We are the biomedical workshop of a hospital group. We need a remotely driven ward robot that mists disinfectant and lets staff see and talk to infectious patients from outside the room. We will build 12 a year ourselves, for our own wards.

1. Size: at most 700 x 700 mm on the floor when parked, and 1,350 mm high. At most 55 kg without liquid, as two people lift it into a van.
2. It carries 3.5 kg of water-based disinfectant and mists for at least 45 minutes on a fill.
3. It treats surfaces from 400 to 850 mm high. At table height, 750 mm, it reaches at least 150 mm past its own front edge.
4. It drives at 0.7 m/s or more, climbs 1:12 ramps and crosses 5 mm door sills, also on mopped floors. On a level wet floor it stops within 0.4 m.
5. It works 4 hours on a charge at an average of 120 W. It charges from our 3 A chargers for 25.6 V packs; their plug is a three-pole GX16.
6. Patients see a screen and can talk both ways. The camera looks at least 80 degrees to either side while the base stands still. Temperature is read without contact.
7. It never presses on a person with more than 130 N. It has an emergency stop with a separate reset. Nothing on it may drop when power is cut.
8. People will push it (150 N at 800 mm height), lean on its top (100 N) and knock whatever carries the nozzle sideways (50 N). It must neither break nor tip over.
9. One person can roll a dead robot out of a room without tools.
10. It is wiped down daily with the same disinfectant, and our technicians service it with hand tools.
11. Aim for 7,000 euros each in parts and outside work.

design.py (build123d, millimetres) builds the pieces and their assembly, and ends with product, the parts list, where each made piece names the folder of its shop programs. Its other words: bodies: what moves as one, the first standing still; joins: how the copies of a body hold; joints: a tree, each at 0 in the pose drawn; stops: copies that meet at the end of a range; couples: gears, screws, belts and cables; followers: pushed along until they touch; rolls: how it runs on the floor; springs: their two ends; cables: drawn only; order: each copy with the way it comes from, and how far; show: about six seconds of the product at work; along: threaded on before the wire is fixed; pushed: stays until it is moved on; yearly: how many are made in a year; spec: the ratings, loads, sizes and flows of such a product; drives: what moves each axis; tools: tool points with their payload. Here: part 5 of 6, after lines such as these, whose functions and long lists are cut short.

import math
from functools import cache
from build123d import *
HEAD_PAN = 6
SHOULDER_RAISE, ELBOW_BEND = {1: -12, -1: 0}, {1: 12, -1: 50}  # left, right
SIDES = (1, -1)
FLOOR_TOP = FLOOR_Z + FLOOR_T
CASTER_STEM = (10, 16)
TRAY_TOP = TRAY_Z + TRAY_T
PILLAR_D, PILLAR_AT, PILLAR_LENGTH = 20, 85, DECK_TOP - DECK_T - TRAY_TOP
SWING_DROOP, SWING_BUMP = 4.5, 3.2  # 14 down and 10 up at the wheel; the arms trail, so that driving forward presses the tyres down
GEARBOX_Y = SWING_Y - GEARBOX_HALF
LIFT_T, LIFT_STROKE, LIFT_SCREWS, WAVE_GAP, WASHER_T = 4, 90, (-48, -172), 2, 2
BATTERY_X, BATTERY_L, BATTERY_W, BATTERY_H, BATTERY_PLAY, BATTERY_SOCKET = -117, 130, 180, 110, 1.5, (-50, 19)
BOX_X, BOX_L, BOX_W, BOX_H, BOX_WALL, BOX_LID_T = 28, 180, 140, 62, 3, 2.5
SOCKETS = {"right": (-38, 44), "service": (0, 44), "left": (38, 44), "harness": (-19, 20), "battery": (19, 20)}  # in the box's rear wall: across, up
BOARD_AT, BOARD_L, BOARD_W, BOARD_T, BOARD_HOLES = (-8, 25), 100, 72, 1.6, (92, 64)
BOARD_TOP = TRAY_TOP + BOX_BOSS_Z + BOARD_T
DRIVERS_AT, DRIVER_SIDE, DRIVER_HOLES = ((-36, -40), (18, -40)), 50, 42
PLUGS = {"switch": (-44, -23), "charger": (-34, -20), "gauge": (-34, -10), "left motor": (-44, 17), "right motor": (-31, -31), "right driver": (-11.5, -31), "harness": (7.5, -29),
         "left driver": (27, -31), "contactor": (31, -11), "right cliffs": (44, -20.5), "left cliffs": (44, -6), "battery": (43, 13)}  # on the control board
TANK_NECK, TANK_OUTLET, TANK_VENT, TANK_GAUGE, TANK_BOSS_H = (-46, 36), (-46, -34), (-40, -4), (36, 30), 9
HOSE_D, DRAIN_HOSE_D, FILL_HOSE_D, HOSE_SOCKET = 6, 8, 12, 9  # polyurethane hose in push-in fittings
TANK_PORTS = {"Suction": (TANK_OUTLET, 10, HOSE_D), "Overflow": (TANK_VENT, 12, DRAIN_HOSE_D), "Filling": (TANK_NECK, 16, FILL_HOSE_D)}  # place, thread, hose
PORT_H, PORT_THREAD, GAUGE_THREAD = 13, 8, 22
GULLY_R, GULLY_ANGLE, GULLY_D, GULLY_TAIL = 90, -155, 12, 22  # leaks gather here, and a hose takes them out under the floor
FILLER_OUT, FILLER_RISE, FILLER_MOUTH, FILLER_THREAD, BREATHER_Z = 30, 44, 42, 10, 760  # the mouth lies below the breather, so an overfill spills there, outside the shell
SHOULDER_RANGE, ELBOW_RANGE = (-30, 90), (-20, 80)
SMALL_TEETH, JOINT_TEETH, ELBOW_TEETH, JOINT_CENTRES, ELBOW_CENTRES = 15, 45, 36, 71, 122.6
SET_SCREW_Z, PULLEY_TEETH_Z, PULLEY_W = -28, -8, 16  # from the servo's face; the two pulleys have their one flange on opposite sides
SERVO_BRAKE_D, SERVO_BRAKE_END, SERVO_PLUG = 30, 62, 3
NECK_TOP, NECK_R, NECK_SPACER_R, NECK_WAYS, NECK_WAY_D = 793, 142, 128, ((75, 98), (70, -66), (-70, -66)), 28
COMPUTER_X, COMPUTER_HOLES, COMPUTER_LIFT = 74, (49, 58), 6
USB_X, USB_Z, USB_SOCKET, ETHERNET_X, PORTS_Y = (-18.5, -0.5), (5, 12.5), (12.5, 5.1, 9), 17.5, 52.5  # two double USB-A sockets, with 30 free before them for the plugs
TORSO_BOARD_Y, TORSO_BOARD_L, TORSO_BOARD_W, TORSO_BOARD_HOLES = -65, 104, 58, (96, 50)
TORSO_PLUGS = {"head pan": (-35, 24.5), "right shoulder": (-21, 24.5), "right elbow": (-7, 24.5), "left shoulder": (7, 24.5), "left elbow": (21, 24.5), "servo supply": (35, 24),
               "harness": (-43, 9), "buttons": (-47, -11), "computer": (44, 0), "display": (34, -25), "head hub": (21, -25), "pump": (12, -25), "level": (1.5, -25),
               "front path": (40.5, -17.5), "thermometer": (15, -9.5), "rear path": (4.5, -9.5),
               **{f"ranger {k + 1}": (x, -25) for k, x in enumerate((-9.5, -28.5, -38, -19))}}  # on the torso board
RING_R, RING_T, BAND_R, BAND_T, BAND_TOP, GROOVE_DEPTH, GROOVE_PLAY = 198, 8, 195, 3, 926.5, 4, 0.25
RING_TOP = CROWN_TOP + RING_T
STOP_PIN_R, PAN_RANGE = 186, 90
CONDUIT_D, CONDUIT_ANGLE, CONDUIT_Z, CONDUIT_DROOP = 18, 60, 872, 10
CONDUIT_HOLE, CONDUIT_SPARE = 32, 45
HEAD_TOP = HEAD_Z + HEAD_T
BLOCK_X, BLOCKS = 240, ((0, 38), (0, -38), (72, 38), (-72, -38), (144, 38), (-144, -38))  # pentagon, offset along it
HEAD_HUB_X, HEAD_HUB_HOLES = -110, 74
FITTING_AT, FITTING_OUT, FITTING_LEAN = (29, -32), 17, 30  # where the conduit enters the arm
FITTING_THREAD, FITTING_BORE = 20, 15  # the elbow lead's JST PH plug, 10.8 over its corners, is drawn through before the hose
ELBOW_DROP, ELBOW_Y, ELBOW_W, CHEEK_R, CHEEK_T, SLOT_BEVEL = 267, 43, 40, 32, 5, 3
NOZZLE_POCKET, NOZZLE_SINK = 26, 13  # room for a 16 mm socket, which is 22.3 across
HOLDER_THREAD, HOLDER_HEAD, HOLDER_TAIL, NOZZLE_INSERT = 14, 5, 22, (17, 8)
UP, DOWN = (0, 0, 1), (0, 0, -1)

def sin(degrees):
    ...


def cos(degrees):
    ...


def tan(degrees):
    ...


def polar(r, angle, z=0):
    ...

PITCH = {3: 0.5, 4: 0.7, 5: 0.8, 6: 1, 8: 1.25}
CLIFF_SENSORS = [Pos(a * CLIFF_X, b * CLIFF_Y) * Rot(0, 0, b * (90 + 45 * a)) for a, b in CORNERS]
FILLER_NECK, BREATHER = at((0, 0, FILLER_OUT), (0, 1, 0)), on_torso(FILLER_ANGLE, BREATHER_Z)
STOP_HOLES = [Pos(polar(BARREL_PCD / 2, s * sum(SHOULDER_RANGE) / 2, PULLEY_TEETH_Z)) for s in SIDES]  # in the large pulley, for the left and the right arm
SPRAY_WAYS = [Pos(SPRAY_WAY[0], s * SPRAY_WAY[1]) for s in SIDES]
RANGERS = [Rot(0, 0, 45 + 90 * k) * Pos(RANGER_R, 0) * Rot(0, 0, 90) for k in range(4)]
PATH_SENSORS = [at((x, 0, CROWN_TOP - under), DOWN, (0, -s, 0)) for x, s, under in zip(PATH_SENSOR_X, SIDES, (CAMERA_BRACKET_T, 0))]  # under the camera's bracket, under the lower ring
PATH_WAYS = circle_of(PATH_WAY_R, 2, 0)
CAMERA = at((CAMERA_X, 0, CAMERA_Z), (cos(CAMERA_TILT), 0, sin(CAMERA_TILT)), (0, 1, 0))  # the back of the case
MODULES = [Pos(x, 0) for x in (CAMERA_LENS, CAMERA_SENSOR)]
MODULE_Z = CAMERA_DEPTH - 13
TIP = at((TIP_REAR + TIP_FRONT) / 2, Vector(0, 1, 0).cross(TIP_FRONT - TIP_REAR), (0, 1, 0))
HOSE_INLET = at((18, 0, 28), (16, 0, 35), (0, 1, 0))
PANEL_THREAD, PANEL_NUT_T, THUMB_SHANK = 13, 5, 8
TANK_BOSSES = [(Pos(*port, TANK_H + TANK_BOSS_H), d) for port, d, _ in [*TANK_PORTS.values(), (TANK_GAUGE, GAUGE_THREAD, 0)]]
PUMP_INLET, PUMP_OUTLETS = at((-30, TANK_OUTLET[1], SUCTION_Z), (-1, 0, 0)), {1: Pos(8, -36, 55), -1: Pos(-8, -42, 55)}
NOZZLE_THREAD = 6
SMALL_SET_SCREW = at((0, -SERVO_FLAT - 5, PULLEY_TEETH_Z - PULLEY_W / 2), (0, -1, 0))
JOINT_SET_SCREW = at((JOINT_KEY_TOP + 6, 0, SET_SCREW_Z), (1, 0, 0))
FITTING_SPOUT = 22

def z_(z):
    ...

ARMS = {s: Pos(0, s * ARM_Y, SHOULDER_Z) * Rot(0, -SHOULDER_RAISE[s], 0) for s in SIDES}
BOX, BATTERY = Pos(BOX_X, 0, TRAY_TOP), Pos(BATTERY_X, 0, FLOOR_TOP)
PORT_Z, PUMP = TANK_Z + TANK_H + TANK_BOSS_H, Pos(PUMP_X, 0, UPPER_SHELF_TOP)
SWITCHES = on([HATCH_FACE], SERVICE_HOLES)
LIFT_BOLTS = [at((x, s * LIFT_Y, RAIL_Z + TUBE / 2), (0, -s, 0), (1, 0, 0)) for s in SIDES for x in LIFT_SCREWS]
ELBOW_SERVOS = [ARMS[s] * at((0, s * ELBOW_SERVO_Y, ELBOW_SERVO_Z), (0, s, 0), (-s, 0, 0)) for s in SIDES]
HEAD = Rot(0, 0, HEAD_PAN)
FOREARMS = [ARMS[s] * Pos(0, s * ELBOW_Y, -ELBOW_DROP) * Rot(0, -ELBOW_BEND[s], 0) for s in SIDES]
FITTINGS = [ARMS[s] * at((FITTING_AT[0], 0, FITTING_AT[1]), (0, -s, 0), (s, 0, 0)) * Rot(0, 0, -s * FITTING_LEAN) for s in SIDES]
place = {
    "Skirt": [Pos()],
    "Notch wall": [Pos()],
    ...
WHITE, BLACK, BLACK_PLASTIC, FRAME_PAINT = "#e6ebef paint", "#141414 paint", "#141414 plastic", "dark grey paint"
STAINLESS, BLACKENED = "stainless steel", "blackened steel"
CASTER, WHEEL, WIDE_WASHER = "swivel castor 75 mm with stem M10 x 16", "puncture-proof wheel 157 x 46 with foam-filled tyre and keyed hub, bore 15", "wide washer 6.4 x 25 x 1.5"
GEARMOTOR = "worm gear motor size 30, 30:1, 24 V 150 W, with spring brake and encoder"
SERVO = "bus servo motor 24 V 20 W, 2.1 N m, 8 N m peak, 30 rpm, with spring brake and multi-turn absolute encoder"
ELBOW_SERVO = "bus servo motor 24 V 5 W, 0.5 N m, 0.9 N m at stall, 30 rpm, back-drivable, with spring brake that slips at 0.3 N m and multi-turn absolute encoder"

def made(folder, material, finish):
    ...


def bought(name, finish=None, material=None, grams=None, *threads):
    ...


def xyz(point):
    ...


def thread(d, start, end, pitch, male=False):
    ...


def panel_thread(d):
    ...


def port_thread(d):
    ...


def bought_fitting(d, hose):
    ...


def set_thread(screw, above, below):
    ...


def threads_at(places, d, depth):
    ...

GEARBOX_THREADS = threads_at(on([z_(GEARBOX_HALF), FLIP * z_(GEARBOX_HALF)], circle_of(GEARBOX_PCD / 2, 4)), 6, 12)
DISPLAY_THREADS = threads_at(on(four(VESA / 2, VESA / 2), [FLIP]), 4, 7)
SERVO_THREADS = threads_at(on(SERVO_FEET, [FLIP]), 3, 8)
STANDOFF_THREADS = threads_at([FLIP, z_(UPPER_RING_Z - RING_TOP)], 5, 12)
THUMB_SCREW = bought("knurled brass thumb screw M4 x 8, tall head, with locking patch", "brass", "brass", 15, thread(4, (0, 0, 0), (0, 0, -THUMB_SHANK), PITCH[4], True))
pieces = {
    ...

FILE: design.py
    "Deck screw": bought("ISO7380 M8x16", STAINLESS),
    "Skirt": made("skirt", "aluminium 5052-H32", WHITE),
    "Notch wall": made("notch_wall", "aluminium 5052-H32", WHITE),
    "Notch screw": bought("ISO7380 M3x10", STAINLESS),
    "Notch nut": bought("ISO10511 M3"),
    "Reflector": made("reflector", "acrylic", "#c8321e plastic"),
    "Skirt screw": bought("flanged button screw ISO 7380-2 M6x10", STAINLESS, "stainless steel", 4, thread(6, (0, 0, 0), (0, 0, -10), PITCH[6], True)),
    "Hatch nut": bought("CLINCH M4"),
    "Hatch": made("hatch", "aluminium 5052-H32", WHITE),
    "Hatch seal": made("hatch_seal", "rubber EPDM", "black rubber"),
    "Hatch screw": bought("ISO7380 M4x8", STAINLESS),
    "Main switch": bought("toggle switch 30 A 32 V with boot, M16", "black rubber", "PA6", 30, panel_thread(16)),
    "Charge socket": bought("charging socket GX16 3-pole 7 A, female contacts", "chrome", "zinc", 15, panel_thread(16)),
    "Socket cap": bought("push-on rubber cap for socket GX16", "black rubber", "rubber EPDM", 2),
    "Battery gauge": bought("battery voltage indicator 24 V, M16", BLACK_PLASTIC, "PA6", 12, panel_thread(16)),
    "Service nut": bought("panel lock nut M16x1.5", BLACK_PLASTIC, "PA6", 2, thread(16, (0, 0, PANEL_NUT_T), (0, 0, 0), 1.5)),
    "Floor": made("floor", "aluminium 5052-H32", BLACK),
    "Floor edge": made("floor_edge", "rubber EPDM", "black rubber"),
    "Floor screw": bought("flanged button screw ISO 7380-2 M6x12", STAINLESS, "stainless steel", 4, thread(6, (0, 0, 0), (0, 0, -12), PITCH[6], True)),
    "Cliff sensor": bought("infrared range sensor 5 V, 20 to 150 mm", BLACK_PLASTIC, "ABS", 5),
    "Cliff screw": bought("ISO4762 M3x5"),
    "Battery": bought("LiFePO4 battery pack 25.6 V 20 Ah, 50 A, with protection board (BMS), thermistor and socket", "#24549c plastic", "ABS", 4300),
    "Battery pad": made("battery_pad", "foam", "dark grey foam"),
    "Battery strap": made("battery_strap", "stainless steel 304", "stainless steel"),
    "Strap screw": bought("ISO4762 M5x12"),
    "Strap nut": bought("ISO7040 M5"),
    "Battery stop": made("battery_stop", "stainless steel 304", "stainless steel"),
    "Floor nut": bought("CLINCH M4"),
    "Front stop screw": bought("ISO4762 M4x8", STAINLESS),
    "Rear stop screw": THUMB_SCREW,
    "Caster plate": bought(CASTER, "zinc steel", "steel", 120, thread(CASTER_STEM[0], (0, 0, CASTER_STEM[1]), (0, 0, 0), 1.5, True)),
    "Caster fork": bought(CASTER, "zinc steel", "steel", 120),
    "Caster wheel": bought(CASTER, "grey rubber", "TPU", 80),
    "Caster nut": bought("ISO7040 M10"),
    "Swing arm left": made("swing_arm_left", "mild steel S235", FRAME_PAINT),
    "Swing arm right": made("swing_arm_right", "mild steel S235", FRAME_PAINT),
    "Pivot boss": made("pivot_boss", "mild steel S235", FRAME_PAINT),
    "Lift pin": made("lift_pin", "mild steel S235", FRAME_PAINT),
    "Pivot bush": bought("flanged bronze bush 10 x 12 x 12", "bronze", "sintered bronze", 5),
    "Pivot pin": made("pivot_pin", "stainless steel 303", "stainless steel"),
    "Pivot clip": bought("DIN6799 8"),
    "Spring": made("spring", "spring steel", "zinc steel"),
    "Spring shim": bought("shim ring DIN 988 17 x 24 x 2", "steel", "steel", 3.5),
    "Buffer": made("buffer", "rubber NBR", "black rubber"),
    "Rod washer": bought("wide washer 5.3 x 25 x 1.5", "zinc steel", "steel", 5),
    "Rod screw": bought("ISO7380 M5x12", STAINLESS),
    "Wheel hub": made("wheel_hub", "aluminium 6061-T6", "aluminium"),
    "Hub screw": bought("ISO4762 M6x20"),
    "Wheel bearing inner": bought("BEARING 6202"),
    "Wheel bearing outer": bought("BEARING 6202"),
    "Wheel shaft": made("wheel_shaft", "steel C45", "blackened steel"),
    "Shaft clip": bought("DIN6799 12"),
    "Key": bought("parallel key DIN 6885 A 5 x 5 x 28", "steel", "steel", 5),
    "Gearmotor": bought(GEARMOTOR, "#3a5f8a paint", "aluminium", 2300, *GEARBOX_THREADS),
    "Gearmotor output": bought(GEARMOTOR, "steel", "steel", 200),
    "Wheel rim": bought(WHEEL, "aluminium", "aluminium", 240),
    "Tyre": bought(WHEEL, "black rubber", "rubber NR", 400),
    "Shaft washer": bought(WIDE_WASHER, "zinc steel", "steel", 5),
    "Shaft screw": bought("ISO7380 M6x12", STAINLESS),
    "Lift slide": made("lift_slide", "stainless steel 304", "stainless steel"),
    "Lift bush": bought("flanged bronze bush 6 x 10 x 10", "bronze", "sintered bronze", 4),
    "Lift washer": bought("ISO7089 M10", STAINLESS),
    "Lift wave washer": bought("single-wave spring washer 10.5 x 18 x 0.25, free height 2.8, 12 N at 2", STAINLESS, "spring steel", 0.3),
    "Lift screw": bought("ISO4762 M6x20", STAINLESS),
    "Control box": made("control_box", "PETG", "light grey plastic"),
    "Box screw": THUMB_SCREW,
    "Control board": made("control_board", "FR4", "green"),
    "Motor driver": bought("H-bridge motor driver module 24 V, 15 A, 40 A peak, with enable input and current output", "#1c3f94 plastic", "FR4", 66),
    "Contactor": bought("contactor relay, coil 24 V 2 W, contacts 70 A", BLACK_PLASTIC, "PA6", 45),
    "Main fuse": bought("fuse holder with 50 A bolt-down fuse", "#b03020 plastic", "PA6", 20),
    "Servo fuse": bought("fuse holder with 10 A blade fuse", "#b03020 plastic", "PA6", 20),
    "Board screw": bought("TAPPING 2.9x9.5"),
    "Connector": bought("keyed circular plug and panel socket M20, power contacts 30 A", BLACK_PLASTIC, "PA6", 35, panel_thread(20)),
    "Battery connector": bought("keyed two-pole plug and panel socket M20, 50 A", BLACK_PLASTIC, "PA6", 40, panel_thread(20)),
    "Connector nut": bought("panel lock nut M20x1.5", BLACK_PLASTIC, "PA6", 2, thread(20, (0, 0, PANEL_NUT_T), (0, 0, 0), 1.5)),
    "Box lid": made("box_lid", "PETG", "light grey plastic"),
    "Box gasket": made("box_gasket", "foam", "dark grey foam"),
    "Box lid screw": bought("TAPPING 2.9x13"),
    "Column foot": made("column_foot", "mild steel S235", FRAME_PAINT),
    "Column": made("column", "mild steel S235", FRAME_PAINT),
    "Column head": made("column_head", "mild steel S235", FRAME_PAINT),
    "Column bolt": bought("ISO4762 M8x20"),
    "Column nut": bought("ISO7040 M8"),
    "Deck lid": made("deck_lid", "aluminium 5052-H32", WHITE),
    "Lid spacer": bought("spacer 8 x 4.3 x 18", "aluminium", "aluminium", 2),
    "Lid screw": bought("ISO7380 M4x25", STAINLESS),
    "Waist": made("waist", "aluminium 5052-H32", WHITE),
    "Waist screw": bought("ISO7380 M4x10", STAINLESS),
    "Waist nut": bought("ISO10511 M4"),
    "Torso": made("torso", "aluminium 5052-H32", WHITE),
    "Torso nut": bought("CLINCH M4"),
    "Blanking plug": bought("push-in blanking plug, hole 5", "black rubber", "rubber EPDM", 0.3),
    "Gully": bought("flush drain fitting M12 with push-in tail for 8 mm hose", BLACK_PLASTIC, "PP", 4, panel_thread(GULLY_D)),
    "Gully nut": bought("panel lock nut M12x1.5", BLACK_PLASTIC, "PA6", 1, thread(GULLY_D, (0, 0, PANEL_NUT_T), (0, 0, 0), 1.5)),
    "Screen grommet": bought("rubber grommet, hole 20, plate 1.5", "black rubber", "rubber EPDM", 2),
    "Lower shelf": made("lower_shelf", "aluminium 5052-H32", "aluminium"),
    "Column grommet": bought("membrane grommet IP67, hole 50, plate 4.5, for 8 mm cable", "black rubber", "rubber EPDM", 7),
    "Torso bolt": bought("ISO4762 M6x12"),
    "Post": made("post", "aluminium 6061-T6", "aluminium"),
    "Post screw": bought("ISO4762 M6x16"),
    "Tank cradle": made("tank_cradle", "PETG", "light grey plastic"),
    "Tank": bought("HDPE tank 3.5 l with four threaded ports and two dip tubes", "#e8e6da plastic", "HDPE", 340, *[thread(d, top, top * z_(-TANK_BOSS_H), 1.5) for top, d in TANK_BOSSES]),
    "Suction fitting": bought_fitting(*TANK_PORTS["Suction"][1:]),
    "Overflow fitting": bought_fitting(*TANK_PORTS["Overflow"][1:]),
    "Filling fitting": bought_fitting(*TANK_PORTS["Filling"][1:]),
    "Level sensor": bought("float level sensor with two reed switches, M22", BLACK_PLASTIC, "PP", 25, port_thread(GAUGE_THREAD)),
    "Tank pad": made("tank_pad", "foam", "dark grey foam"),
    "Upper shelf": made("upper_shelf", "aluminium 5052-H32", "aluminium"),
    "Shelf grommet": bought("rubber grommet, hole 20, plate 3", "black rubber", "rubber EPDM", 2),
    "Hose grommet": bought("membrane grommet, hole 13, plate 3, for 8 mm hose", "black rubber", "rubber EPDM", 1),
    "Shelf nut": bought("CLINCH M4"),
    "Foot nut": bought("CLINCH M5"),
    "Shelf screw": bought("ISO7380 M6x16", STAINLESS),
    "Pump": bought("diaphragm pump 24 V 30 W, 6 bar, with bypass valve, twin outlet and push-in ports", BLACK_PLASTIC, "PA6", 420),
    "Pump screw": bought("ISO4762 M4x8", STAINLESS),
    "Strainer": bought("line strainer 50 um with push-in ports for 6 mm hose", BLACK_PLASTIC, "PP", 25),
    "Strainer screw": bought("ISO4762 M4x8", STAINLESS),
    "Door": made("door", "PA12", WHITE),
    "Door screw": bought("ISO7380 M4x8", STAINLESS),
    "Stop button": bought("latching emergency stop button 22 mm, 2 NC", "red plastic", "PA6", 60, panel_thread(22)),
    "Reset button": bought("push button 16 mm, 1 NO, sealed", "#24549c plastic", "PA6", 12, panel_thread(16)),
    "Reset nut": bought("panel lock nut M16x1.5", BLACK_PLASTIC, "PA6", 2, thread(16, (0, 0, PANEL_NUT_T), (0, 0, 0), 1.5)),
    "Filler": bought("angled filler neck M22, mouth M42x2, with push-in tail for 12 mm hose", BLACK_PLASTIC, "PP", 30, panel_thread(22),
                     thread(FILLER_MOUTH, FILLER_NECK * z_(FILLER_RISE), FILLER_NECK * z_(FILLER_RISE - FILLER_THREAD - 2), 2, True)),
    "Back nut": bought("panel lock nut M22x1.5", BLACK_PLASTIC, "PA6", 2, thread(22, (0, 0, PANEL_NUT_T), (0, 0, 0), 1.5)),
    "Filler cap": bought("screw cap M42x2 with liner", BLACK_PLASTIC, "PP", 8, thread(FILLER_MOUTH, (0, 0, -FILLER_THREAD), (0, 0, 0), 2)),
    "Breather": bought("flush vent fitting M12 with gauze and push-in tail for 8 mm hose", BLACK_PLASTIC, "PP", 4, panel_thread(GULLY_D)),
    "Breather nut": bought("panel lock nut M12x1.5", BLACK_PLASTIC, "PA6", 1, thread(GULLY_D, (0, 0, PANEL_NUT_T), (0, 0, 0), 1.5)),
    "Screen housing": made("screen_housing", "PA12", WHITE),
    "Housing insert": bought("INSERT M4x6"),
    "Housing screw": bought("ISO7380 M4x8", STAINLESS),
    "Display": bought("7 inch USB touch display 5 V 3 W, VESA 75", "#3c3d40 plastic", "glass", 280, *DISPLAY_THREADS),
    "Display screw": bought("ISO7380 M4x8", STAINLESS),
    "Bezel": made("bezel", "acrylic", BLACK_PLASTIC),
    "Shoulder bracket": made("shoulder_bracket", "aluminium 5052-H32", "aluminium"),
    "Bracket nut": bought("CLINCH M5"),
    "Bracket screw": bought("ISO4762 M5x8", STAINLESS),
    "Neck plate": made("neck_plate", "aluminium 5052-H32", "aluminium"),
    "Neck nut": bought("CLINCH M5"),
    "Neck grommet": bought("rubber grommet, hole 28, plate 3", "black rubber", "rubber EPDM", 3),

    "Spray grommet": bought("rubber grommet, hole 13, plate 3", "black rubber", "rubber EPDM", 1),
    "Neck screw": bought("ISO4762 M5x8", STAINLESS),
    "Joint barrel": made("joint_barrel", "aluminium 6061-T6", WHITE),
    "Barrel screw": bought("ISO4762 M4x10", STAINLESS),
    "Barrel grommet": bought("rubber grommet, hole 50, plate 1.5, for 44 mm tube", "white rubber", "rubber EPDM", 3),
    "Joint bearing inner": bought("BEARING 6804"),
    "Joint bearing outer": bought("BEARING 6804"),
    "Joint shaft": made("joint_shaft", "aluminium 6061-T6", BLACK),
    "Joint key": bought("parallel key DIN 6885-3 A 6 x 4 x 16", "steel", "steel", 3),
    "Joint pulley": bought("timing pulley 5GT 45 teeth for 15 mm belt, one flange, bore 20 with keyway, two M4 holes", "aluminium", "aluminium", 160, set_thread(JOINT_SET_SCREW, 0.5, 5.5), *threads_at(STOP_HOLES, 4, PULLEY_W)),
    "Joint set screw": bought("ISO4026 M4x6"),
    "Shoulder stop": bought("ISO4762 M4x10", STAINLESS),
    "Joint belt": bought("timing belt 300-5GT-15", "black rubber", "rubber CR", 18),
    "Flange screw": bought("ISO4762 M5x12"),
    "Servo": bought(SERVO, "#2b2b2e paint", "aluminium", 250, *SERVO_THREADS),
    "Servo output": bought(SERVO, "steel", "steel", 15),
    "Elbow servo": bought(ELBOW_SERVO, "#2b2b2e paint", "aluminium", 170, *SERVO_THREADS),
    "Elbow servo output": bought(ELBOW_SERVO, "steel", "steel", 15),
    "Servo screw": bought("ISO4762 M3x8"),
    "Small pulley": bought("timing pulley 5GT 15 teeth for 15 mm belt, one flange, D-bore 8", "aluminium", "aluminium", 15, set_thread(SMALL_SET_SCREW, 0.5, 4.5)),
    "Small set screw": bought("ISO4026 M4x5"),
    "Computer spacer": bought("spacer 5 x 2.7 x 6", "white plastic", "PA6", 0.2),
    "Computer": bought("single-board computer 5 V 8 W with wireless and 4 USB ports, conformally coated", "#1e7a3c plastic", "FR4", 50),
    "Computer screw": bought("ISO4762 M2.5x12"),
    "Torso board spacer": bought("spacer 5 x 2.7 x 6", "white plastic", "PA6", 0.2),
    "Torso board": made("torso_board", "FR4", "green"),
    "Torso board screw": bought("ISO4762 M2.5x10"),
    "Neck spacer": bought("spacer 10 x 5.3 x 30", "aluminium", "aluminium", 5),
    "Torso lid": made("torso_lid", "aluminium 5052-H32", WHITE),
    "Lower ring": made("lower_ring", "acetal (POM)", BLACK_PLASTIC),
    "Ring screw": bought("ISO4762 M5x45"),
    "Standoff": bought("hexagon standoff M5 x 90", "aluminium", "aluminium", 20, *STANDOFF_THREADS),
    "Standoff screw": bought("ISO7380 M5x16", STAINLESS),
    "Ranger": bought("infrared range sensor 5 V, 100 to 800 mm", BLACK_PLASTIC, "ABS", 5),
    "Ranger screw": bought("ISO4762 M3x8"),
    "Path sensor": bought("time-of-flight depth sensor, 8 x 8 zones, 60 degrees, to 4 m, 3.3 V 0.3 W, I2C with address switch, JST GH socket", BLACK_PLASTIC, "ABS", 6),
    "Path screw": bought("ISO4762 M3x6"),
    "Path bush": bought("split rubber grommet, push-in, hole 9, for 3 mm cable", "black rubber", "rubber EPDM", 0.5),
    "Band pin": bought("slotted spring pin ISO 8752 3 x 6", "steel", "spring steel", 0.2),
    "Band": made("band", "acrylic", "#0a0a0e plastic"),
    "Conduit grommet": bought("membrane grommet, hole 32, plate 3, for 18 mm conduit", "black rubber", "rubber EPDM", 4),
    "Upper ring": made("upper_ring", "acetal (POM)", BLACK_PLASTIC),
    "Stop pin": bought("ISO4762 M5x16"),
    "Head stop": bought("ISO4762 M5x10"),
    "Stop nut": bought("ISO7040 M5"),
    "Camera case": made("camera_case", "PA12", BLACK),
    "Camera bracket": made("camera_bracket", "aluminium 5052-H32", BLACK),
    "Lead grommet": bought("rubber grommet, hole 20, plate 3", "black rubber", "rubber EPDM", 2),
    "Front camera": bought("USB colour and time-of-flight depth camera module, 72 x 55 degrees, 0.2 to 2 m, 5 V 2.5 W, JST GH socket", "#15181f plastic", "FR4", 18),
    "Thermometer": bought("infrared thermometer module 3.3 V, I2C, JST GH socket", "#2c2e30 plastic", "FR4", 10),
    "Module screw": bought("TAPPING 2.9x9.5"),
    "Case screw": bought("TAPPING 2.9x9.5", STAINLESS),
    "Camera screw": bought("ISO7380 M4x12", STAINLESS),
    "Head floor": made("head_floor", "aluminium 5052-H32", BLACK),
    "Head seal": bought("self-adhesive lip seal strip 6 x 7 with slip coat, 1220 long", "black rubber", "rubber EPDM", 20),
    "Head hub": bought("self-powered USB hub with audio amplifier, 24 V in, 5 V 3 A out, JST GH sockets", "dark grey plastic", "ABS", 55),
    "Head hub screw": bought("ISO4762 M4x12"),
    "Head nut": bought("ISO10511 M4"),
    "Dome": made("dome", "ABS", WHITE),
    "Dome block": made("dome_block", "ABS", "white plastic"),
    "Dome insert": bought("INSERT M4x8"),
    "Thumb screw": THUMB_SCREW,
    "Eye frame": made("eye_frame", "acrylic", "#27374f plastic"),
    "Eye lens": made("eye_lens", "acrylic", "#d5dae2 plastic"),
    "Eye gasket": made("eye_gasket", "foam", "dark grey foam"),
    "Eye display": bought("LED lamp panel 104 x 60, any colour, USB 5 V 1 W", "dark grey plastic", "ABS", 40),
    "Top camera": bought("dome camera 5 MP 2.8 mm, 5 V 2 W, hollow stud M16", "#1b1d24 plastic", "ABS", 140, panel_thread(16)),
    "Speaker": bought("surface speaker 3 W with microphone, hollow stud M16", BLACK_PLASTIC, "ABS", 120, panel_thread(16)),
    "Dome nut": bought("panel lock nut M16x1.5", BLACK_PLASTIC, "PA6", 2, thread(16, (0, 0, PANEL_NUT_T), (0, 0, 0), 1.5)),
    "Arm back left": made("arm_back_left", "aluminium 5052-H32", BLACK),
    "Arm back right": made("arm_back_right", "aluminium 5052-H32", BLACK),
    "Arm cap left": made("arm_cap_left", "PA12", WHITE),
    "Arm cap right": made("arm_cap_right", "PA12", WHITE),
    "Arm block left": made("arm_block_left", "PA12", BLACK),
    "Arm block right": made("arm_block_right", "PA12", BLACK),
    "Arm guard left": made("arm_guard_left", "PA12", BLACK),
    "Arm guard right": made("arm_guard_right", "PA12", BLACK),
    "Arm cover": made("arm_cover", "aluminium 5052-H32", WHITE),
    "Arm insert": bought("INSERT M4x6"),
    "Arm screw": bought("ISO7380 M4x10", STAINLESS),
    "Cover screw": bought("ISO7380 M4x8", STAINLESS),
    "Servo bracket": made("servo_bracket", "aluminium 5052-H32", "aluminium"),
    "Servo bracket nut": bought("CLINCH M4"),
    "Servo bracket screw": bought("ISO7380 M4x8", STAINLESS),
    "Conduit fitting": bought("90 degree swivel conduit fitting, M20", BLACK_PLASTIC, "PA6", 14, panel_thread(FITTING_THREAD)),
    "Fitting nut": bought("panel lock nut M20x1.5", BLACK_PLASTIC, "PA6", 2, thread(FITTING_THREAD, (0, 0, PANEL_NUT_T), (0, 0, 0), 1.5)),
    "Elbow": made("elbow", "PA12", BLACK),
    "Elbow pulley": made("elbow_pulley", "PA12", BLACK_PLASTIC),
    "Elbow belt": bought("timing belt 375-5GT-15", "black rubber", "rubber CR", 22),
    "Pulley insert": bought("INSERT M3x6"),
    "Pulley screw": bought("ISO4762 M3x20", STAINLESS),
    "Elbow bearing inner": bought("BEARING 608"),
    "Elbow bearing outer": bought("BEARING 608"),
    "Elbow pin": made("elbow_pin", "stainless steel 303", BLACKENED),
    "Elbow spacer": made("elbow_spacer", "aluminium 6061-T6", "aluminium"),
    "Elbow washer": bought("wide washer 4.3 x 12 x 1", STAINLESS, "stainless steel", 0.8),
    "Elbow screw": bought("ISO7380 M4x10", STAINLESS),
    "Forearm": made("forearm", "PA12", WHITE),
    "Forearm insert": bought("INSERT M3x6"),
    "Forearm screw": bought("ISO7380 M3x8", STAINLESS),
    "Nozzle insert": bought("knurled brass insert M14x1, 17 x 8", "brass", "brass", 5, thread(HOLDER_THREAD, (0, 0, NOZZLE_INSERT[1]), (0, 0, 0), 1)),
    "Nozzle holder": bought("nozzle holder M14x1 / M10x1 with push-in tail for 6 mm hose, 16 bar", STAINLESS, "stainless steel 316", 16, thread(HOLDER_THREAD, (0, 0, 0), (0, 0, -NOZZLE_INSERT[1]), 1, True),
                            thread(10, (0, 0, HOLDER_HEAD), (0, 0, HOLDER_HEAD - NOZZLE_THREAD - 1), 1)),
    "Nozzle": bought("misting nozzle M10x1, 0.025 l/min at 6 bar, with seal and drip stop", STAINLESS, "stainless steel 316", 8, thread(10, (0, 0, 0), (0, 0, -NOZZLE_THREAD), 1, True)),
}

NAMES = ("left", "right")


def each(*names):
    return [f"{name}-{k + 1}" for name in names for k in range(len(place[name]))]


def share(k, of, *names):
    """The k-th of so many equal shares of each piece's copies."""
    return [c for name in names for c in each(name)[k * len(place[name]) // of:(k + 1) * len(place[name]) // of]]


def one(k, *names):
    return [f"{name}-{k + 1}" for name in names]


def place_of(copy):
    name, _, number = copy.rpartition("-")
    return place[name][int(number) - 1]


def way(copy, axis=UP):
    """An axis of that copy, in the robot."""
    return xyz((place_of(copy) * Pos(axis)).position - place_of(copy).position)


def arm_piece(k, *parts):
    return [f"Arm {part} {NAMES[k]}-1" for part in parts]


def joint_rotor(k):
    return share(k, 3, "Joint shaft", "Joint key", "Joint pulley", "Joint set screw", "Joint bearing inner", "Flange screw")


SERVO_JOINTS = ("head pan", "left shoulder", "right shoulder", "left elbow", "right elbow")
SERVO_UNITS = [list(pair) for pair in zip(each("Servo", "Elbow servo"), each("Servo output", "Elbow servo output"))]  # case, output
bodies = {
    "base": ["Tray-1"],
    **{f"{name} swing arm": [f"Swing arm {name}-1"] + share(k, 2, "Pivot boss", "Lift pin", "Pivot bush", "Wheel hub", "Hub screw", "Wheel bearing outer", "Gearmotor") for k, name in enumerate(NAMES)},
    **{f"{name} wheel": share(k, 2, "Wheel shaft", "Shaft clip", "Key", "Wheel bearing inner", "Gearmotor output", "Wheel rim", "Tyre", "Shaft washer", "Shaft screw") for k, name in enumerate(NAMES)},
    **{f"{name} lift": one(k, "Lift slide") for k, name in enumerate(NAMES)},
    **{f"caster {part} {k + 1}": one(k, f"Caster {part}") for k in range(4) for part in ("fork", "wheel")},
    "head": joint_rotor(0) + ["Stop nut-3"] + each("Head floor", "Head seal", "Head stop", "Head hub", "Head hub screw", "Head nut", "Dome", "Dome block", "Dome insert", "Thumb screw", "Eye frame", "Eye lens", "Eye gasket", "Eye display",
                                                   "Top camera", "Speaker", "Dome nut"),
    **{f"{name} upper arm": joint_rotor(k + 1) + arm_piece(k, "back", "cap", "block", "guard") + one(k, "Elbow servo") + share(k + 3, 5, "Servo screw")
       + share(k, 2, "Shoulder stop", "Arm cover", "Arm insert", "Arm screw", "Cover screw", "Servo bracket", "Servo bracket nut", "Servo bracket screw", "Conduit fitting", "Fitting nut", "Elbow belt",
               "Elbow bearing inner", "Elbow spacer", "Elbow pin", "Elbow washer", "Elbow screw")
       for k, name in enumerate(NAMES)},
    **{f"{name} forearm": share(k, 2, "Elbow", "Elbow pulley", "Pulley insert", "Pulley screw", "Elbow bearing outer", "Forearm", "Forearm insert", "Forearm screw", "Nozzle insert", "Nozzle holder", "Nozzle") for k, name in enumerate(NAMES)},
    **{f"{name} rotor": SERVO_UNITS[k][1:] + one(k, "Small pulley", "Small set screw") for k, name in enumerate(SERVO_JOINTS)},
}


def join(kind, many, hosts):
    """Each of the many to its host, in equal shares."""
    return [[c, hosts[k * len(hosts) // len(many)], kind] for k, c in enumerate(many)]


def near(host, hosts, many):
    """Those of the many that stand nearer to this host than to the others."""
    return [c for c in many if min(hosts, key=lambda h: (place_of(h).position - place_of(c).position).length) == host]


CORNER_PLATES = each("Corner plate A", "Corner plate B")
RAILS = ["Cross rail-1", "Stub rail-1", "Stub rail-2", "Cross rail-1"]  # at each corner
# the clinch nuts of each sheet
CLINCHED = {"Tray-1": each("Tray nut"), "Deck-1": each("Deck nut", "Lid nut"), "Skirt-1": each("Hatch nut"), "Floor-1": each("Floor nut"), "Torso-1": each("Torso nut"), "Upper shelf-1": each("Shelf nut", "Foot nut"), "Neck plate-1": each("Neck nut"),
            **{host: near(host, hosts, each(name)) for name, hosts in (("Corner nut", CORNER_PLATES), ("Bracket nut", each("Shoulder bracket")), ("Servo bracket nut", each("Servo bracket"))) for host in hosts}}

# screws in metal that have no lock nut or patch are set with medium threadlocker
joins = [
    # MIG on the frame, the column and the swing arms; TIG on the skirt
    *[[a, b, "weld"] for k, a in enumerate(each("Long rail")) for b in each("Tray", "Cross rail") + one(k, "Stub rail")],
    *[[plate, RAILS[k], "weld"] for plate, k in zip(CORNER_PLATES, (0, 2, 3, 1))], *join("weld", each("Hanger"), RAILS),
    *join("weld", each("Clevis"), each("Cross rail")), *join("weld", each("Guide rod"), each("Long rail")), *join("weld", each("Rail sleeve"), each("Long rail")),
    *join("weld", each("Lift pin"), each("Swing arm left", "Swing arm right")),
    *join("weld", each("Pivot boss"), each("Swing arm left", "Swing arm right")), *join("weld", each("Column foot", "Column head"), each("Column")),
    ["Notch wall-1", "Skirt-1", "weld"],
    *[[nut, sheet, "press"] for sheet, nuts in CLINCHED.items() for nut in nuts], *join("press", each("Pivot bush"), each("Pivot boss")),
    *join("press", each("Buffer"), each("Guide rod")),  # the rubber is stretched over the rod
    *join("press", each("Wheel bearing inner"), each("Wheel shaft")), *join("press", each("Joint bearing inner"), each("Joint shaft")), ["Socket cap-1", "Charge socket-1", "press"],
    *join("press", each("Band pin", "Path bush"), each("Lower ring")),
    # retaining compound
    *join("glue", each("Wheel bearing outer"), each("Wheel hub")), *join("glue", each("Joint bearing outer"), each("Joint barrel")),
    # epoxy; pin and spacer keep both bearings in line and at their distance while it sets
    *join("glue", each("Elbow bearing outer"), [c for k in range(2) for c in one(k, "Elbow pulley", "Elbow")]),
    *join("snap", each("Shaft clip"), each("Wheel shaft")), *join("snap", each("Pivot clip"), each("Pivot pin")),
    *join("snap", each("Shelf grommet"), each("Upper shelf")), *join("snap", each("Neck grommet", "Spray grommet"), each("Neck plate")), *join("snap", each("Conduit grommet"), each("Band")),
    *join("snap", each("Lead grommet"), each("Camera bracket", "Band")), *join("snap", each("Hose grommet"), each("Floor")),
    *join("snap", each("Screen grommet", "Column grommet", "Barrel grommet", "Blanking plug"), each("Torso")),
    # these knurled inserts are melted in with a hot tip, not pressed cold
    *join("press", each("Housing insert"), each("Screen housing")), *join("press", each("Dome insert"), each("Dome block")),
    *join("press", each("Pulley insert"), each("Elbow")), *join("press", each("Forearm insert"), each("Elbow")),
    *join("press", each("Arm insert"), [c for k in range(2) for c in arm_piece(k, "cap", "cap", "block", "block", "cap", "block")]),
    # adhesive tape or a self-adhesive face
    ["Reflector-1", "Notch wall-1", "glue"], *join("glue", each("Battery pad"), each("Battery stop")), ["Tank pad-1", "Upper shelf-1", "glue"], ["Bezel-1", "Screen housing-1", "glue"],
    ["Box gasket-1", "Box lid-1", "glue"], ["Head seal-1", "Head floor-1", "glue"],
    *join("glue", each("Eye frame", "Eye gasket"), each("Dome")), *join("glue", each("Eye display"), each("Eye gasket")), *join("glue", each("Arm guard left", "Arm guard right"), each("Arm cover")),
    # contact cement, ABS cement, silicone and epoxy
    ["Floor edge-1", "Floor-1", "glue"], ["Hatch seal-1", "Hatch-1", "glue"], *join("glue", each("Dome block"), each("Dome")), *join("glue", each("Eye lens"), each("Dome")), *join("glue", each("Nozzle insert"), each("Forearm")),
]

ACROSS, RAISE = [0, 1, 0], [0, -1, 0]


def hinge(name, on_body, moves, copy, axis, **more):
    return {"name": name, "type": "hinge", "on": on_body, "moves": moves, "at": xyz(place_of(copy)), "axis": list(axis), **more}


joints = [
    *[hinge(f"{n} suspension", "base", f"{n} swing arm", f"Pivot boss-{k + 1}", ACROSS, range=[-SWING_DROOP, SWING_BUMP]) for k, n in enumerate(NAMES)],
    *[{"name": f"{n} lift", "type": "slide", "on": "base", "moves": f"{n} lift", "at": xyz(LIFT_BOLTS[2 * k]), "axis": [-1, 0, 0], "range": [0, LIFT_STROKE], "holds_by": [f"Lift washer-{2 * k + 1}", f"Lift slide-{k + 1}"]}
      for k, n in enumerate(NAMES)],
    *[hinge(f"{n} wheel", f"{n} swing arm", f"{n} wheel", f"Tyre-{k + 1}", ACROSS) for k, n in enumerate(NAMES)],
    *[hinge(f"caster swivel {k}", "base", f"caster fork {k}", f"Caster fork-{k}", UP) for k in range(1, 5)],
    *[hinge(f"caster wheel {k}", f"caster fork {k}", f"caster wheel {k}", f"Caster wheel-{k}", ACROSS) for k in range(1, 5)],
    hinge("head pan", "base", "head", "Joint shaft-1", UP, range=[-PAN_RANGE - HEAD_PAN, PAN_RANGE - HEAD_PAN]),
    *[hinge(f"{n} shoulder", "base", f"{n} upper arm", f"Arm back {n}-1", RAISE, range=[a - SHOULDER_RAISE[s] for a in SHOULDER_RANGE]) for s, n in zip(SIDES, NAMES)],
    *[hinge(f"{n} elbow", f"{n} upper arm", f"{n} forearm", f"Elbow-{k + 1}", RAISE, range=[a - ELBOW_BEND[SIDES[k]] for a in ELBOW_RANGE]) for k, n in enumerate(NAMES)],
    *[hinge(f"{n} rotor", n.replace("elbow", "upper arm") if k > 2 else "base", f"{n} rotor", SERVO_UNITS[k][1], RAISE if k else UP) for k, n in enumerate(SERVO_JOINTS)],
]

SERVO_SPEED, BELT_YIELD = 180, 0.95
JOINT_DRIVE = (2.1, 3.5, JOINT_TEETH / SMALL_TEETH, True)  # rated, peak, ratio, brake; at its torque limit the servo pulls the belt with 293 N
ELBOW_DRIVE = (0.5, 0.9, ELBOW_TEETH / SMALL_TEETH, True)  # stalled, it presses a finger in the knuckle's slot with 34 N; without power its brake slips when the finger pushes back with about 12 N, or less, as the forearm's weight helps
drives = [
    # 150 W at 3000 rpm is 0.48 N m; 30:1 at 65%
    *[{"joint": f"{n} wheel", "by": one(k, "Gearmotor", "Gearmotor output"), "rated": 9, "peak": 20, "speed": 600, "brake": True} for k, n in enumerate(NAMES)],
    *[{"joint": n, "by": pair, "rated": round(rated * i * BELT_YIELD, 1), "peak": round(peak * i * BELT_YIELD), "speed": SERVO_SPEED / i, "brake": brake}
      for n, pair, (rated, peak, i, brake) in zip(SERVO_JOINTS, SERVO_UNITS, [JOINT_DRIVE] * 3 + [ELBOW_DRIVE] * 2)],
]


def put(copies, direction, travel):
    return {"put": copies, "from": list(direction), "travel": travel}


def drive(copies, travel=30, axis=UP):
    """Steps that bring each copy in along its own axis."""
    ways = [way(c, axis) for c in copies]
    return [put([c for c, w in zip(copies, ways) if w == v], v, travel) for k, v in enumerate(ways) if v not in ways[:k]]


def group(name, first, *steps):
    return {"group": name, "steps": [{"put": first}, *steps]}


def clinched(sheet):
    """A sheet with its nuts pressed in."""
    return group(sheet, [sheet], *drive(CLINCHED[sheet], 10))


def bearing(k, name, direction, travel):
    return put(one(k, f"{name} bearing inner", f"{name} bearing outer"), direction, travel)


def wheel_drive(k):
    out, back, name = (0, SIDES[k], 0), (0, -SIDES[k], 0), NAMES[k]
    return [
        put(one(k, "Lift slide"), DOWN, 130), *[step for part in ("washer", "wave washer", "bush", "screw") for step in drive(share(k, 2, f"Lift {part}"), 50)],
        # each bearing is pressed by its inner ring; its outer ring slides
        group(f"{name} axle", one(k, "Wheel shaft"), bearing(2 * k + 1, "Wheel", back, 120)),
        group(f"{name} hub", one(k, "Wheel hub"), put([f"@{name} axle"], out, 120), bearing(2 * k, "Wheel", back, 90), put(one(k, "Shaft clip"), DOWN, 50), put(share(k, 2, "Key"), UP, 50)),
        group(f"{name} drive", [f"Swing arm {name}-1"], put(one(k, "Pivot boss", "Lift pin"), out, 60), *drive(share(k, 2, "Pivot bush")), put([f"@{name} hub"], out, 110),
              put(one(k, "Gearmotor", "Gearmotor output"), back, 90), *drive(share(k, 2, "Hub screw"), 60), put(one(k, "Wheel rim", "Tyre"), out, 60),
              *drive(share(k, 2, "Shaft washer"), 20), *drive(share(k, 2, "Shaft screw"))),
        put(one(k, "Spring shim"), DOWN, 100), put(one(2 * k, "Buffer"), DOWN, 60), put(one(k, "Spring"), DOWN, 100),
        put([f"@{name} drive"], DOWN, 160), {"put": one(k, "Pivot pin"), "path": [[0, SIDES[k] * 62, 0], [0, 0, -100]]}, put(one(k, "Pivot clip"), DOWN, 60),
        put(one(2 * k + 1, "Buffer"), DOWN, 60), put(one(k, "Rod washer"), DOWN, 60), *drive(one(k, "Rod screw"), 60),
    ]


def servo_steps(k):
    return [*drive(SERVO_UNITS[k], 160), *drive(share(k, 5, "Servo screw")), *drive(one(k, "Small pulley"), 40, DOWN), *drive(one(k, "Small set screw"), 15)]


def joint_steps(k):
    """The belt slides onto the small pulley and the large pulley into the belt; then the servo is drawn back in its slots."""
    out, back, name = way(f"Joint barrel-{k + 1}"), way(f"Joint barrel-{k + 1}", DOWN), SERVO_JOINTS[k]
    return [put(one(k, "Joint barrel"), out, 40), *drive(share(k, 3, "Barrel screw")), put([f"@{name} spindle"], out, 180), bearing(2 * k, "Joint", back, 40), *drive(one(k, "Joint key"), 15),
            *servo_steps(k), put(one(k, "Joint belt"), back, 40), put([f"@{name} pulley"] if k else one(k, "Joint pulley"), back, 40), *drive(one(k, "Joint set screw"), 15)]


def joint_groups(k):
    name = SERVO_JOINTS[k]
    spindle = group(f"{name} spindle", one(k, "Joint shaft"), bearing(2 * k + 1, "Joint", way(f"Joint barrel-{k + 1}", DOWN), 170))
    return [spindle, group(f"{name} pulley", one(k, "Joint pulley"), *drive(one(k - 1, "Shoulder stop"), 15))] if k else [spindle]


def arm_steps(k):
    out, back, name = (0, SIDES[k], 0), (0, -SIDES[k], 0), NAMES[k]
    inserts = share(k, 2, "Arm insert")
    up, down, corner = (way(f"Arm back {name}-1", axis) for axis in (UP, DOWN, (-1, SIDES[k], 0)))
    return [
        group(f"{name} blade", one(k, "Forearm"), *drive(one(k, "Nozzle insert"))),
        group(f"{name} elbow pulley", one(k, "Elbow pulley"), put(one(k, "Elbow belt"), out, 30)),
        group(f"{name} forearm", one(k, "Elbow"), *drive(share(k, 2, "Pulley insert", "Forearm insert"), 15), put([f"@{name} elbow pulley"], back, 20), *drive(share(k, 2, "Pulley screw")),
              bearing(2 * k, "Elbow", back, 20), put(one(k, "Elbow spacer"), out, 60), bearing(2 * k + 1, "Elbow", out, 20),
              put([f"@{name} blade"], way(f"Forearm-{k + 1}", DOWN), 120), *drive(share(k, 2, "Forearm screw"))),
        group(f"{name} cap", arm_piece(k, "cap"), *drive([inserts[j] for j in (0, 1, 4)], 15)),
        group(f"{name} block", arm_piece(k, "block"), *drive([inserts[j] for j in (2, 3, 5)], 15)),
        group(f"{name} elbow servo", one(k, "Servo bracket"), *drive(CLINCHED[f"Servo bracket-{k + 1}"], 10), *servo_steps(k + 3)),
        group(f"{name} arm", arm_piece(k, "back"), *drive(one(k, "Conduit fitting")), *drive(one(k, "Fitting nut")), put([f"@{name} cap"], up, 40), put([f"@{name} block"], down, 40), *drive(share(k, 2, "Arm screw")),
              put([f"@{name} forearm"], down, 200), put(one(k, "Elbow pin"), out, 80), *drive(one(k, "Elbow washer")), *drive(one(k, "Elbow screw")),
              put([f"@{name} elbow servo"], out, 80), *drive(share(k, 2, "Servo bracket screw")), *drive(one(k, "Nozzle holder"), 40), *drive(one(k, "Nozzle"))),
        put([f"@{name} arm"], out, 120), *drive(share(k + 1, 3, "Flange screw"), 90),
        group(f"{name} cover", one(k, "Arm cover"), put(arm_piece(k, "guard"), corner, 30)), put([f"@{name} cover"], out, 80), *drive(share(k, 2, "Cover screw")),
    ]


order = [
    {"put": each("Tray")}, *drive(CLINCHED["Tray-1"], 10), put(each("Long rail"), DOWN, 40), *drive(each("Rail sleeve"), 30, DOWN), put(each("Cross rail", "Stub rail"), DOWN, 40),
    *[clinched(plate) for plate in CORNER_PLATES], put([f"@{plate}" for plate in CORNER_PLATES], DOWN, 60), put(each("Hanger", "Clevis"), DOWN, 60), put(each("Guide rod"), DOWN, 110),
    put(each("Pillar"), UP, 30), *drive(each("Pillar screw"), 130),
    *wheel_drive(0), *wheel_drive(1),
    *[put(one(k, "Caster plate", "Caster fork", "Caster wheel"), DOWN, 110) for k in range(4)], *drive(each("Caster nut")),
    group("column", each("Column"), put(each("Column foot"), DOWN, 20), put(each("Column head"), UP, 20)),
    group("deck", each("Deck"), *drive(CLINCHED["Deck-1"], 10), put(["@column"], UP, 30), *drive(each("Column bolt"), 220), *drive(each("Column nut"), 60)), put(["@deck"], UP, 80), *drive(each("Deck screw")),
    group("skirt", each("Skirt"), *drive(CLINCHED["Skirt-1"], 10), put(each("Notch wall"), DOWN, 120), *drive(each("Notch screw")), *drive(each("Notch nut")), *drive(each("Reflector"), 20)),
    put(["@skirt"], UP, 420), *drive(each("Skirt screw")),
    *[group(f"battery stop {k + 1}", one(k, "Battery stop"), *drive(one(k, "Battery pad"), 10)) for k in range(2)],
    group("floor", each("Floor"), *drive(CLINCHED["Floor-1"] + ["Hose grommet-1"], 10), put(each("Floor edge"), DOWN, 20), put(each("Battery strap", "Cliff sensor"), UP, 30), *drive(each("Cliff screw")), *drive(each("Strap screw"), 130),
          *drive(each("Strap nut")), put(["@battery stop 1"], UP, 50), *drive(each("Front stop screw"), 50)),
    put(["@floor"], DOWN, 180), *drive(each("Floor screw"), 50), put(each("Battery"), (-1, 0, 0), 260), put(["@battery stop 2"], (-1, 0, 0), 130), *drive(each("Rear stop screw")),
    group("box lid", each("Box lid"), put(each("Box gasket"), DOWN, 20)),
    group("control box", each("Control box"), *drive(each("Connector", "Battery connector")), *drive(each("Connector nut"), 15), put(each("Control board", "Motor driver", "Contactor", "Main fuse", "Servo fuse"), UP, 70),
          *drive(each("Board screw"), 70), put(["@box lid"], UP, 30), *drive(each("Box lid screw"))),
    put(["@control box"], (-1, 0, 0), 340), *drive(each("Box screw")),
    group("hatch", each("Hatch"), *drive(each("Main switch", "Charge socket", "Battery gauge")), *drive(each("Service nut")), *drive(each("Socket cap"), 15), *drive(each("Hatch seal"), 10, DOWN)),
    put(["@hatch"], (-1, 0, 0), 90), *drive(each("Hatch screw")),
    put(each("Lid spacer"), UP, 30), group("waist", each("Deck lid"), put(each("Waist"), UP, 20), *drive(each("Waist screw"), 170), *drive(each("Waist nut"))), put(["@waist"], UP, 190), *drive(each("Lid screw"), 180),
    group("torso", each("Torso"), *drive(CLINCHED["Torso-1"], 10), put(each("Screen grommet"), (1, 0, 0), 30), *drive(each("Blanking plug"), 10), *drive(each("Gully"), 380), *drive(each("Gully nut")),
          put(each("Lower shelf"), UP, 380), put(each("Post", "Column grommet"), UP, 380),
          *drive(each("Post screw"))),
    put(["@torso"], UP, 40), *drive(each("Torso bolt"), 380), put(each("Tank cradle"), UP, 380), put(each("Tank"), UP, 380),
    group("screen", each("Screen housing"), *drive(each("Housing insert"), 15), *drive(each("Display")), *drive(each("Display screw"), 110), *drive(each("Bezel"))),
    put(["@screen"], (1, 0, 0), 60), *drive(each("Housing screw"), 60),
    group("upper shelf", each("Upper shelf"), *drive(CLINCHED["Upper shelf-1"], 10), put(each("Tank pad"), DOWN, 20), *drive(each("Shelf grommet"))),
    put(["@upper shelf"], UP, 180), *drive(each("Shelf screw"), 180),
    *[step for k, name in enumerate(NAMES) for step in (*joint_groups(k + 1), group(f"{name} shoulder", one(k, "Shoulder bracket"), *drive(CLINCHED[f"Shoulder bracket-{k + 1}"], 10), *joint_steps(k + 1)),
                                                        {"put": [f"@{name} shoulder"], "path": [[0, -SIDES[k] * 96, 0], [0, 0, 180]]})],
    *drive(each("Bracket screw"), 170), *drive(each(*[f"{port} fitting" for port in TANK_PORTS]), 170), *drive(each("Level sensor"), 340),
    put(each("Pump", "Strainer"), UP, 180), *drive(each("Pump screw", "Strainer screw"), 170), *drive(each("Filler") + ["Stop button-2"], 60), *drive(["Back nut-2"], 30), *drive(["Back nut-3"], 45),
    *drive(each("Breather")), *drive(each("Breather nut")), *drive(each("Filler cap"), 20), put(["Barrel grommet-1"], (0, 1, 0), 100), put(["Barrel grommet-2"], (0, -1, 0), 100),
    *joint_groups(0), group("neck", each("Neck plate"), *drive(CLINCHED["Neck plate-1"] + each("Neck grommet", "Spray grommet"), 10), *joint_steps(0), put(each("Computer spacer", "Torso board spacer"), UP, 30),
                            put(each("Computer", "Torso board"), UP, 160), *drive(each("Computer screw", "Torso board screw"), 160)),
    put(["@neck"], UP, 40), *drive(each("Neck screw"), 160), put(each("Neck spacer"), UP, 160), put(each("Torso lid"), UP, 180),
    group("door", each("Door"), *drive(["Stop button-1", "Reset button-1"], 60), *drive(["Back nut-1", "Reset nut-1"], 45)), put(["@door"], (-1, 0, 0), 60), *drive(each("Door screw")),
    group("camera", each("Camera case"), *drive(each("Front camera", "Thermometer"), 40, DOWN), *drive(each("Module screw")), *drive(each("Camera bracket"), 30, DOWN), *drive(each("Case screw")), *drive(["Lead grommet-1"], 20, DOWN)),
    group("lower ring", each("Lower ring"), put(each("Standoff", "Ranger", "Band pin"), UP, 30), *drive(each("Ranger screw") + share(0, 2, "Standoff screw")), {"put": ["@camera"], "path": [[0, 0, -2], [60, 0, 0]]}, *drive(each("Camera screw")),
          *drive(each("Path sensor", "Path bush")), *drive(each("Path screw"))),
    put(["@lower ring"], UP, 130), *drive(each("Ring screw"), 160), group("band", each("Band"), *drive(each("Conduit grommet") + ["Lead grommet-2"], 10)), put(["@band"], UP, 130),
    group("upper ring", each("Upper ring"), *drive(each("Stop pin")), *drive(each("Stop nut")[:2])), put(["@upper ring"], UP, 30), *drive(share(1, 2, "Standoff screw")),
    group("head floor", each("Head floor"), put(each("Head seal"), DOWN, 20), put(each("Head hub"), UP, 20), *drive(each("Head hub screw", "Head stop")), *drive(each("Head nut") + ["Stop nut-3"])),
    put(["@head floor"], UP, 30), *drive(share(0, 3, "Flange screw")),
    *[group(f"dome block {k + 1}", one(k, "Dome block"), *drive(one(k, "Dome insert"), 15)) for k in range(len(BLOCKS))],
    group("dome", each("Dome"), put([f"@dome block {k + 1}" for k in range(len(BLOCKS))], DOWN, 60),
          *[put(one(k, name), way(f"Eye display-{k + 1}", side), 30) for name, side in (("Eye frame", UP), ("Eye lens", UP), ("Eye gasket", DOWN), ("Eye display", DOWN)) for k in range(2)],
          *drive(each("Top camera", "Speaker")), *drive(each("Dome nut"))),
    put(["@dome"], UP, 60), *[{"put": one(k, "Thumb screw"), "path": [[0, 0, -30], [0, math.copysign(150, y), 0]]} for k, (_, y) in enumerate(BLOCKS)],
    *arm_steps(0), *arm_steps(1),
]


def route(body, d, *points):
    """Along straight legs, with each corner rounded to a good three diameters."""
    points = [p.position if isinstance(p, Location) else Vector(p) for p in points]
    legs = [(b - a).normalized() for a, b in zip(points, points[1:])]
    marks = [(points[0], legs[0])]
    for corner, a, b in zip(points[1:], legs, legs[1:]):
        back = 3.3 * d * tan(a.get_angle(b) / 2)
        marks += [(corner - a * back, a), (corner + b * back, b)]
    return [[body, xyz(p), xyz(heading)] for p, heading in marks + [(points[-1], legs[-1])]]


def cable(d, finish, *runs):
    """Each run is a body and the points that are tied to it; between two runs the cable hangs free."""
    return {"d": d, "finish": finish, "through": [mark for body, *points in runs for mark in route(body, d, *points)]}


def fixed(d, finish, *points):
    return cable(d, finish, ("base", *points))


def arch(d, finish, a, b, z):
    return fixed(d, finish, a, (*a[:2], z), (*b[:2], z), b)


def plug(name, z=BOARD_TOP, along=0):
    return (BOX_X + BOARD_AT[0] + PLUGS[name][0], BOARD_AT[1] + PLUGS[name][1] + along, z)


def on_board(name, z=0):
    """At a plug of the torso board, or at a height above it."""
    return (TORSO_PLUGS[name][0], TORSO_BOARD_Y + TORSO_PLUGS[name][1], z or NECK_TOP + COMPUTER_LIFT + BOARD_T)


def down_from(name, over, way, x, y, low):
    """From a plug of the torso board, over to one of the neck plate's ways, and down through it so far from its middle."""
    x, y = NECK_WAYS[way][0] + x, NECK_WAYS[way][1] + y
    return [on_board(name), on_board(name, over), (x, y, over), (x, y, low)]


def in_socket(port):
    """Where a hose ends in a push-in port whose z points out."""
    return port * z_(-HOSE_SOCKET)


def through_conduit(k, x):
    """The runs at the band and at the arm's fitting, so far beside the conduit's middle."""
    mouth = polar(BAND_R - BAND_T / 2, SIDES[k] * CONDUIT_ANGLE, CONDUIT_Z) + (x, 0, 0)
    return [mouth + Vector(0, -SIDES[k] * cos(CONDUIT_DROOP), sin(CONDUIT_DROOP)) * run for run in (CONDUIT_SPARE, 0)], [FITTINGS[k] * Pos(SIDES[k] * x, y, FITTING_OUT) for y in (FITTING_SPOUT, FITTING_SPOUT - 10)]


def arm_lines(k):
    s, arm = SIDES[k], f"{NAMES[k]} upper arm"
    (inside, band), (spout, seat) = through_conduit(k, 0)
    # the conduit slides 25 out of the band's grommet as the arm swings back, and a tie round its end keeps it in; it is drawn fast there
    lines = [cable(CONDUIT_D, "#5f6f7c plastic", ("base", inside, band), (arm, spout, seat))]
    (inside, band), (spout, _) = through_conduit(k, -3.2)
    turn, plug_end = [FITTINGS[k] * Pos(-s * 3.2, 0, z) for z in (FITTING_OUT, -ELBOW_Y)], ELBOW_SERVOS[k] * Pos(0, SERVO_BRAKE_END + SERVO_PLUG, 10)
    lines.append(cable(4, SIGNAL, ("base", on_board(f"{NAMES[k]} elbow"), on_board(f"{NAMES[k]} elbow", inside.Z + 5), inside + (inside - band) / 4, band),
                       (arm, spout, *turn, plug_end * Pos(0, 18), plug_end)))
    (inside, band), (spout, _) = through_conduit(k, 2.2)
    outlet = PUMP * PUMP_OUTLETS[s]
    turn, tail = [FITTINGS[k] * Pos(s * 2.2, 0, z) for z in (FITTING_OUT, -50)], FOREARMS[k] * TIP * z_(HOSE_SOCKET - NOZZLE_SINK - HOLDER_TAIL)
    # the hose lies loose in a bow behind the servo, which feeds the elbow's swing
    lines.append(cable(HOSE_D, HOSE, ("base", in_socket(outlet), outlet * z_(32), z_(755) * SPRAY_WAYS[k], z_(inside.Z + 5) * SPRAY_WAYS[k], inside + (inside - band) / 4, band),
                       (arm, spout, *turn, ARMS[s] * Pos(-66, s * 50, -32), ARMS[s] * Pos(-66, s * ELBOW_Y, -125), ARMS[s] * Pos(-50, s * ELBOW_Y, -160)),
                       (f"{NAMES[k]} forearm", FOREARMS[k] * HOSE_INLET, FOREARMS[k] * Pos(20, 0, -20), tail * z_(-30), tail)))
    return lines


def pin(socket, x, across=0, up=0):
    """In line with one of the control box's sockets."""
    return (x, SOCKETS[socket][0] + across, TRAY_TOP + SOCKETS[socket][1] + up)


def to_socket(d, finish, start, socket, across=0, up=0, over=None):
    """Inside the box; a lead to the lower row passes over the boards."""
    end, turn = pin(socket, SOCKET_INSIDE, across, up), pin(socket, SOCKET_INSIDE + 3.4 * d, across, up)
    bends = [(*turn[:2], over), turn] if over else [turn] * (start[0] - turn[0] > 4 * d)
    return fixed(d, finish, start, (*start[:2], over or end[2]), *bends, end)


def driver(k, x):
    """On the terminal strip of the left or right motor driver."""
    return (BOX_X + DRIVERS_AT[1 - k][0] + x, -20, TERMINAL_TOP)


def unit(place, top, x, y):
    return (BOX_X + place[0] + x, place[1] + y, top)


def base_lines(k):
    """The leads run beside the pillars, and drop to the motors in front of the tray."""
    s, name = SIDES[k], NAMES[k]
    beside, turn = PILLAR_AT + PILLAR_D / 2 + 3, PLUG_END - 18
    lines = [to_socket(5, SIGNAL, driver(k, (-19, 11)[k]), name, -2.5, -1), to_socket(4, SIGNAL, plug(f"{name} motor"), name, 2.5, -1), to_socket(3, SIGNAL, plug(f"{name} cliffs"), name, 0, 4),
             arch(3, SIGNAL, plug(f"{name} driver"), (driver(k, 2)[0], -60.5, TERMINAL_TOP - 3), 212)]
    for d, across, z, x, top in ((5, 2.5, 180, 126, MOTOR_TOP), (4, -2.5, 186, 142, MOTOR_TOP - 1.5)):  # motor; brake and encoder
        start = pin(name, turn - z + 180, across * s, -1)
        lines.append(cable(d, SIGNAL, ("base", pin(name, PLUG_END, across * s, -1), start, (start[0], s * beside, z), (PILLAR_AT + 10, s * beside, z)), (f"{name} swing arm", (x, s * GEARBOX_Y, top + 10), (x, s * GEARBOX_Y, top))))
    for a, sensor in ((1, (0, 3)[k]), (-1, (1, 2)[k])):
        end = z_(FLOOR_TOP + 9) * CLIFF_SENSORS[sensor] * Pos(-14.5, 0)
        fork = [(turn + 6, s * beside, 192), (PILLAR_AT + 25, s * beside, 192)] if a > 0 else []
        lines.append(fixed(3, SIGNAL, pin(name, PLUG_END, 0, 4), pin(name, turn + 6, 0, 4), *fork, (a * 140, s * 150, 165), (a * 200, s * 150, 136), (a * 280, s * 150, 42), end * Pos(-12, 0), end))
    return lines


def battery_line(k, finish):
    pole = BATTERY * Pos(BATTERY_SOCKET[0], BATTERY_SOCKET[1] + 2.2 * SIDES[k], BATTERY_H + 6)
    return fixed(4, finish, pin("battery", PLUG_END, 2.2 * SIDES[k]), pin("battery", pole.position.X, 2.2 * SIDES[k]), pole)


def service_lines(k, name, back):
    """The charging socket's third core runs with its minus lead"""
    end, y, z = SWITCHES[k] * z_(-back), (-2.4, 0, 2.4)[k], (-1.4, 2.7, -1.4)[k]
    return [to_socket(4, SIGNAL, plug(name), "service", y, z)] + [
        fixed(2, finish, HATCH_FORK + (0, s, 2 * k - 2), (-130 - 3 * k, HATCH_FORK.Y + s, 163 + 3 * k), end * Pos(-3 * s, 8, -14), end * Pos(-3 * s, 0, -4), end * Pos(-3 * s, 0)) for s, finish in zip(SIDES, (PLUS, MINUS))]


def usb(block, tier, out, z):
    """From one of the computer's sockets straight out past its plug, then up or down."""
    x, high = COMPUTER_X + USB_X[block], COMPUTER_TOP + USB_Z[tier]
    return [(x, PORTS_Y - USB_SOCKET[2], high), (x, PORTS_Y + out, high), (x, PORTS_Y + out, z)]

def camera_line(k, *start):
    s, module = (-1, 1)[k], CAMERA * MODULES[k] * z_(MODULE_Z - BOARD_T / 2)
    return fixed(3, SIGNAL, *start, (BAND_R - 25, 2 * s, CONDUIT_Z), (BAND_R + 10, 2 * s, CONDUIT_Z), CAMERA * Pos(2 * s, 0, -20), CAMERA * Pos(2 * s, 0, MODULE_Z - BOARD_T / 2), module * Pos(-17 * s, 0))


def ranger_line(k):
    name, end, over = f"ranger {k + 1}", z_(RING_TOP + 7) * RANGERS[k] * Pos(0, 6.5), (864, 860, 843, 843)[k]
    return fixed(3, SIGNAL, on_board(name), on_board(name, over), end * Pos(0, 25), end) if k > 1 else fixed(3, SIGNAL, on_board(name), on_board(name, over), end * Pos(0, 55, over - RING_TOP - 7), end * Pos(0, 15), end)


def path_line(k, name):
    start, way, over = PATH_SENSORS[k] * Pos(0, 8, 5), PATH_WAYS[k].position, 854
    return fixed(3, SIGNAL, start, way + (0, 0, start.position.Z), way + (0, 0, over), on_board(name, over), on_board(name))


def head_line(k, end):
    start = HEAD * Pos(HEAD_HUB_X, 14 * k - 21, HEAD_TOP + 18)
    return cable(3, SIGNAL, ("head", start, start * z_(40), end * z_(-30), end))
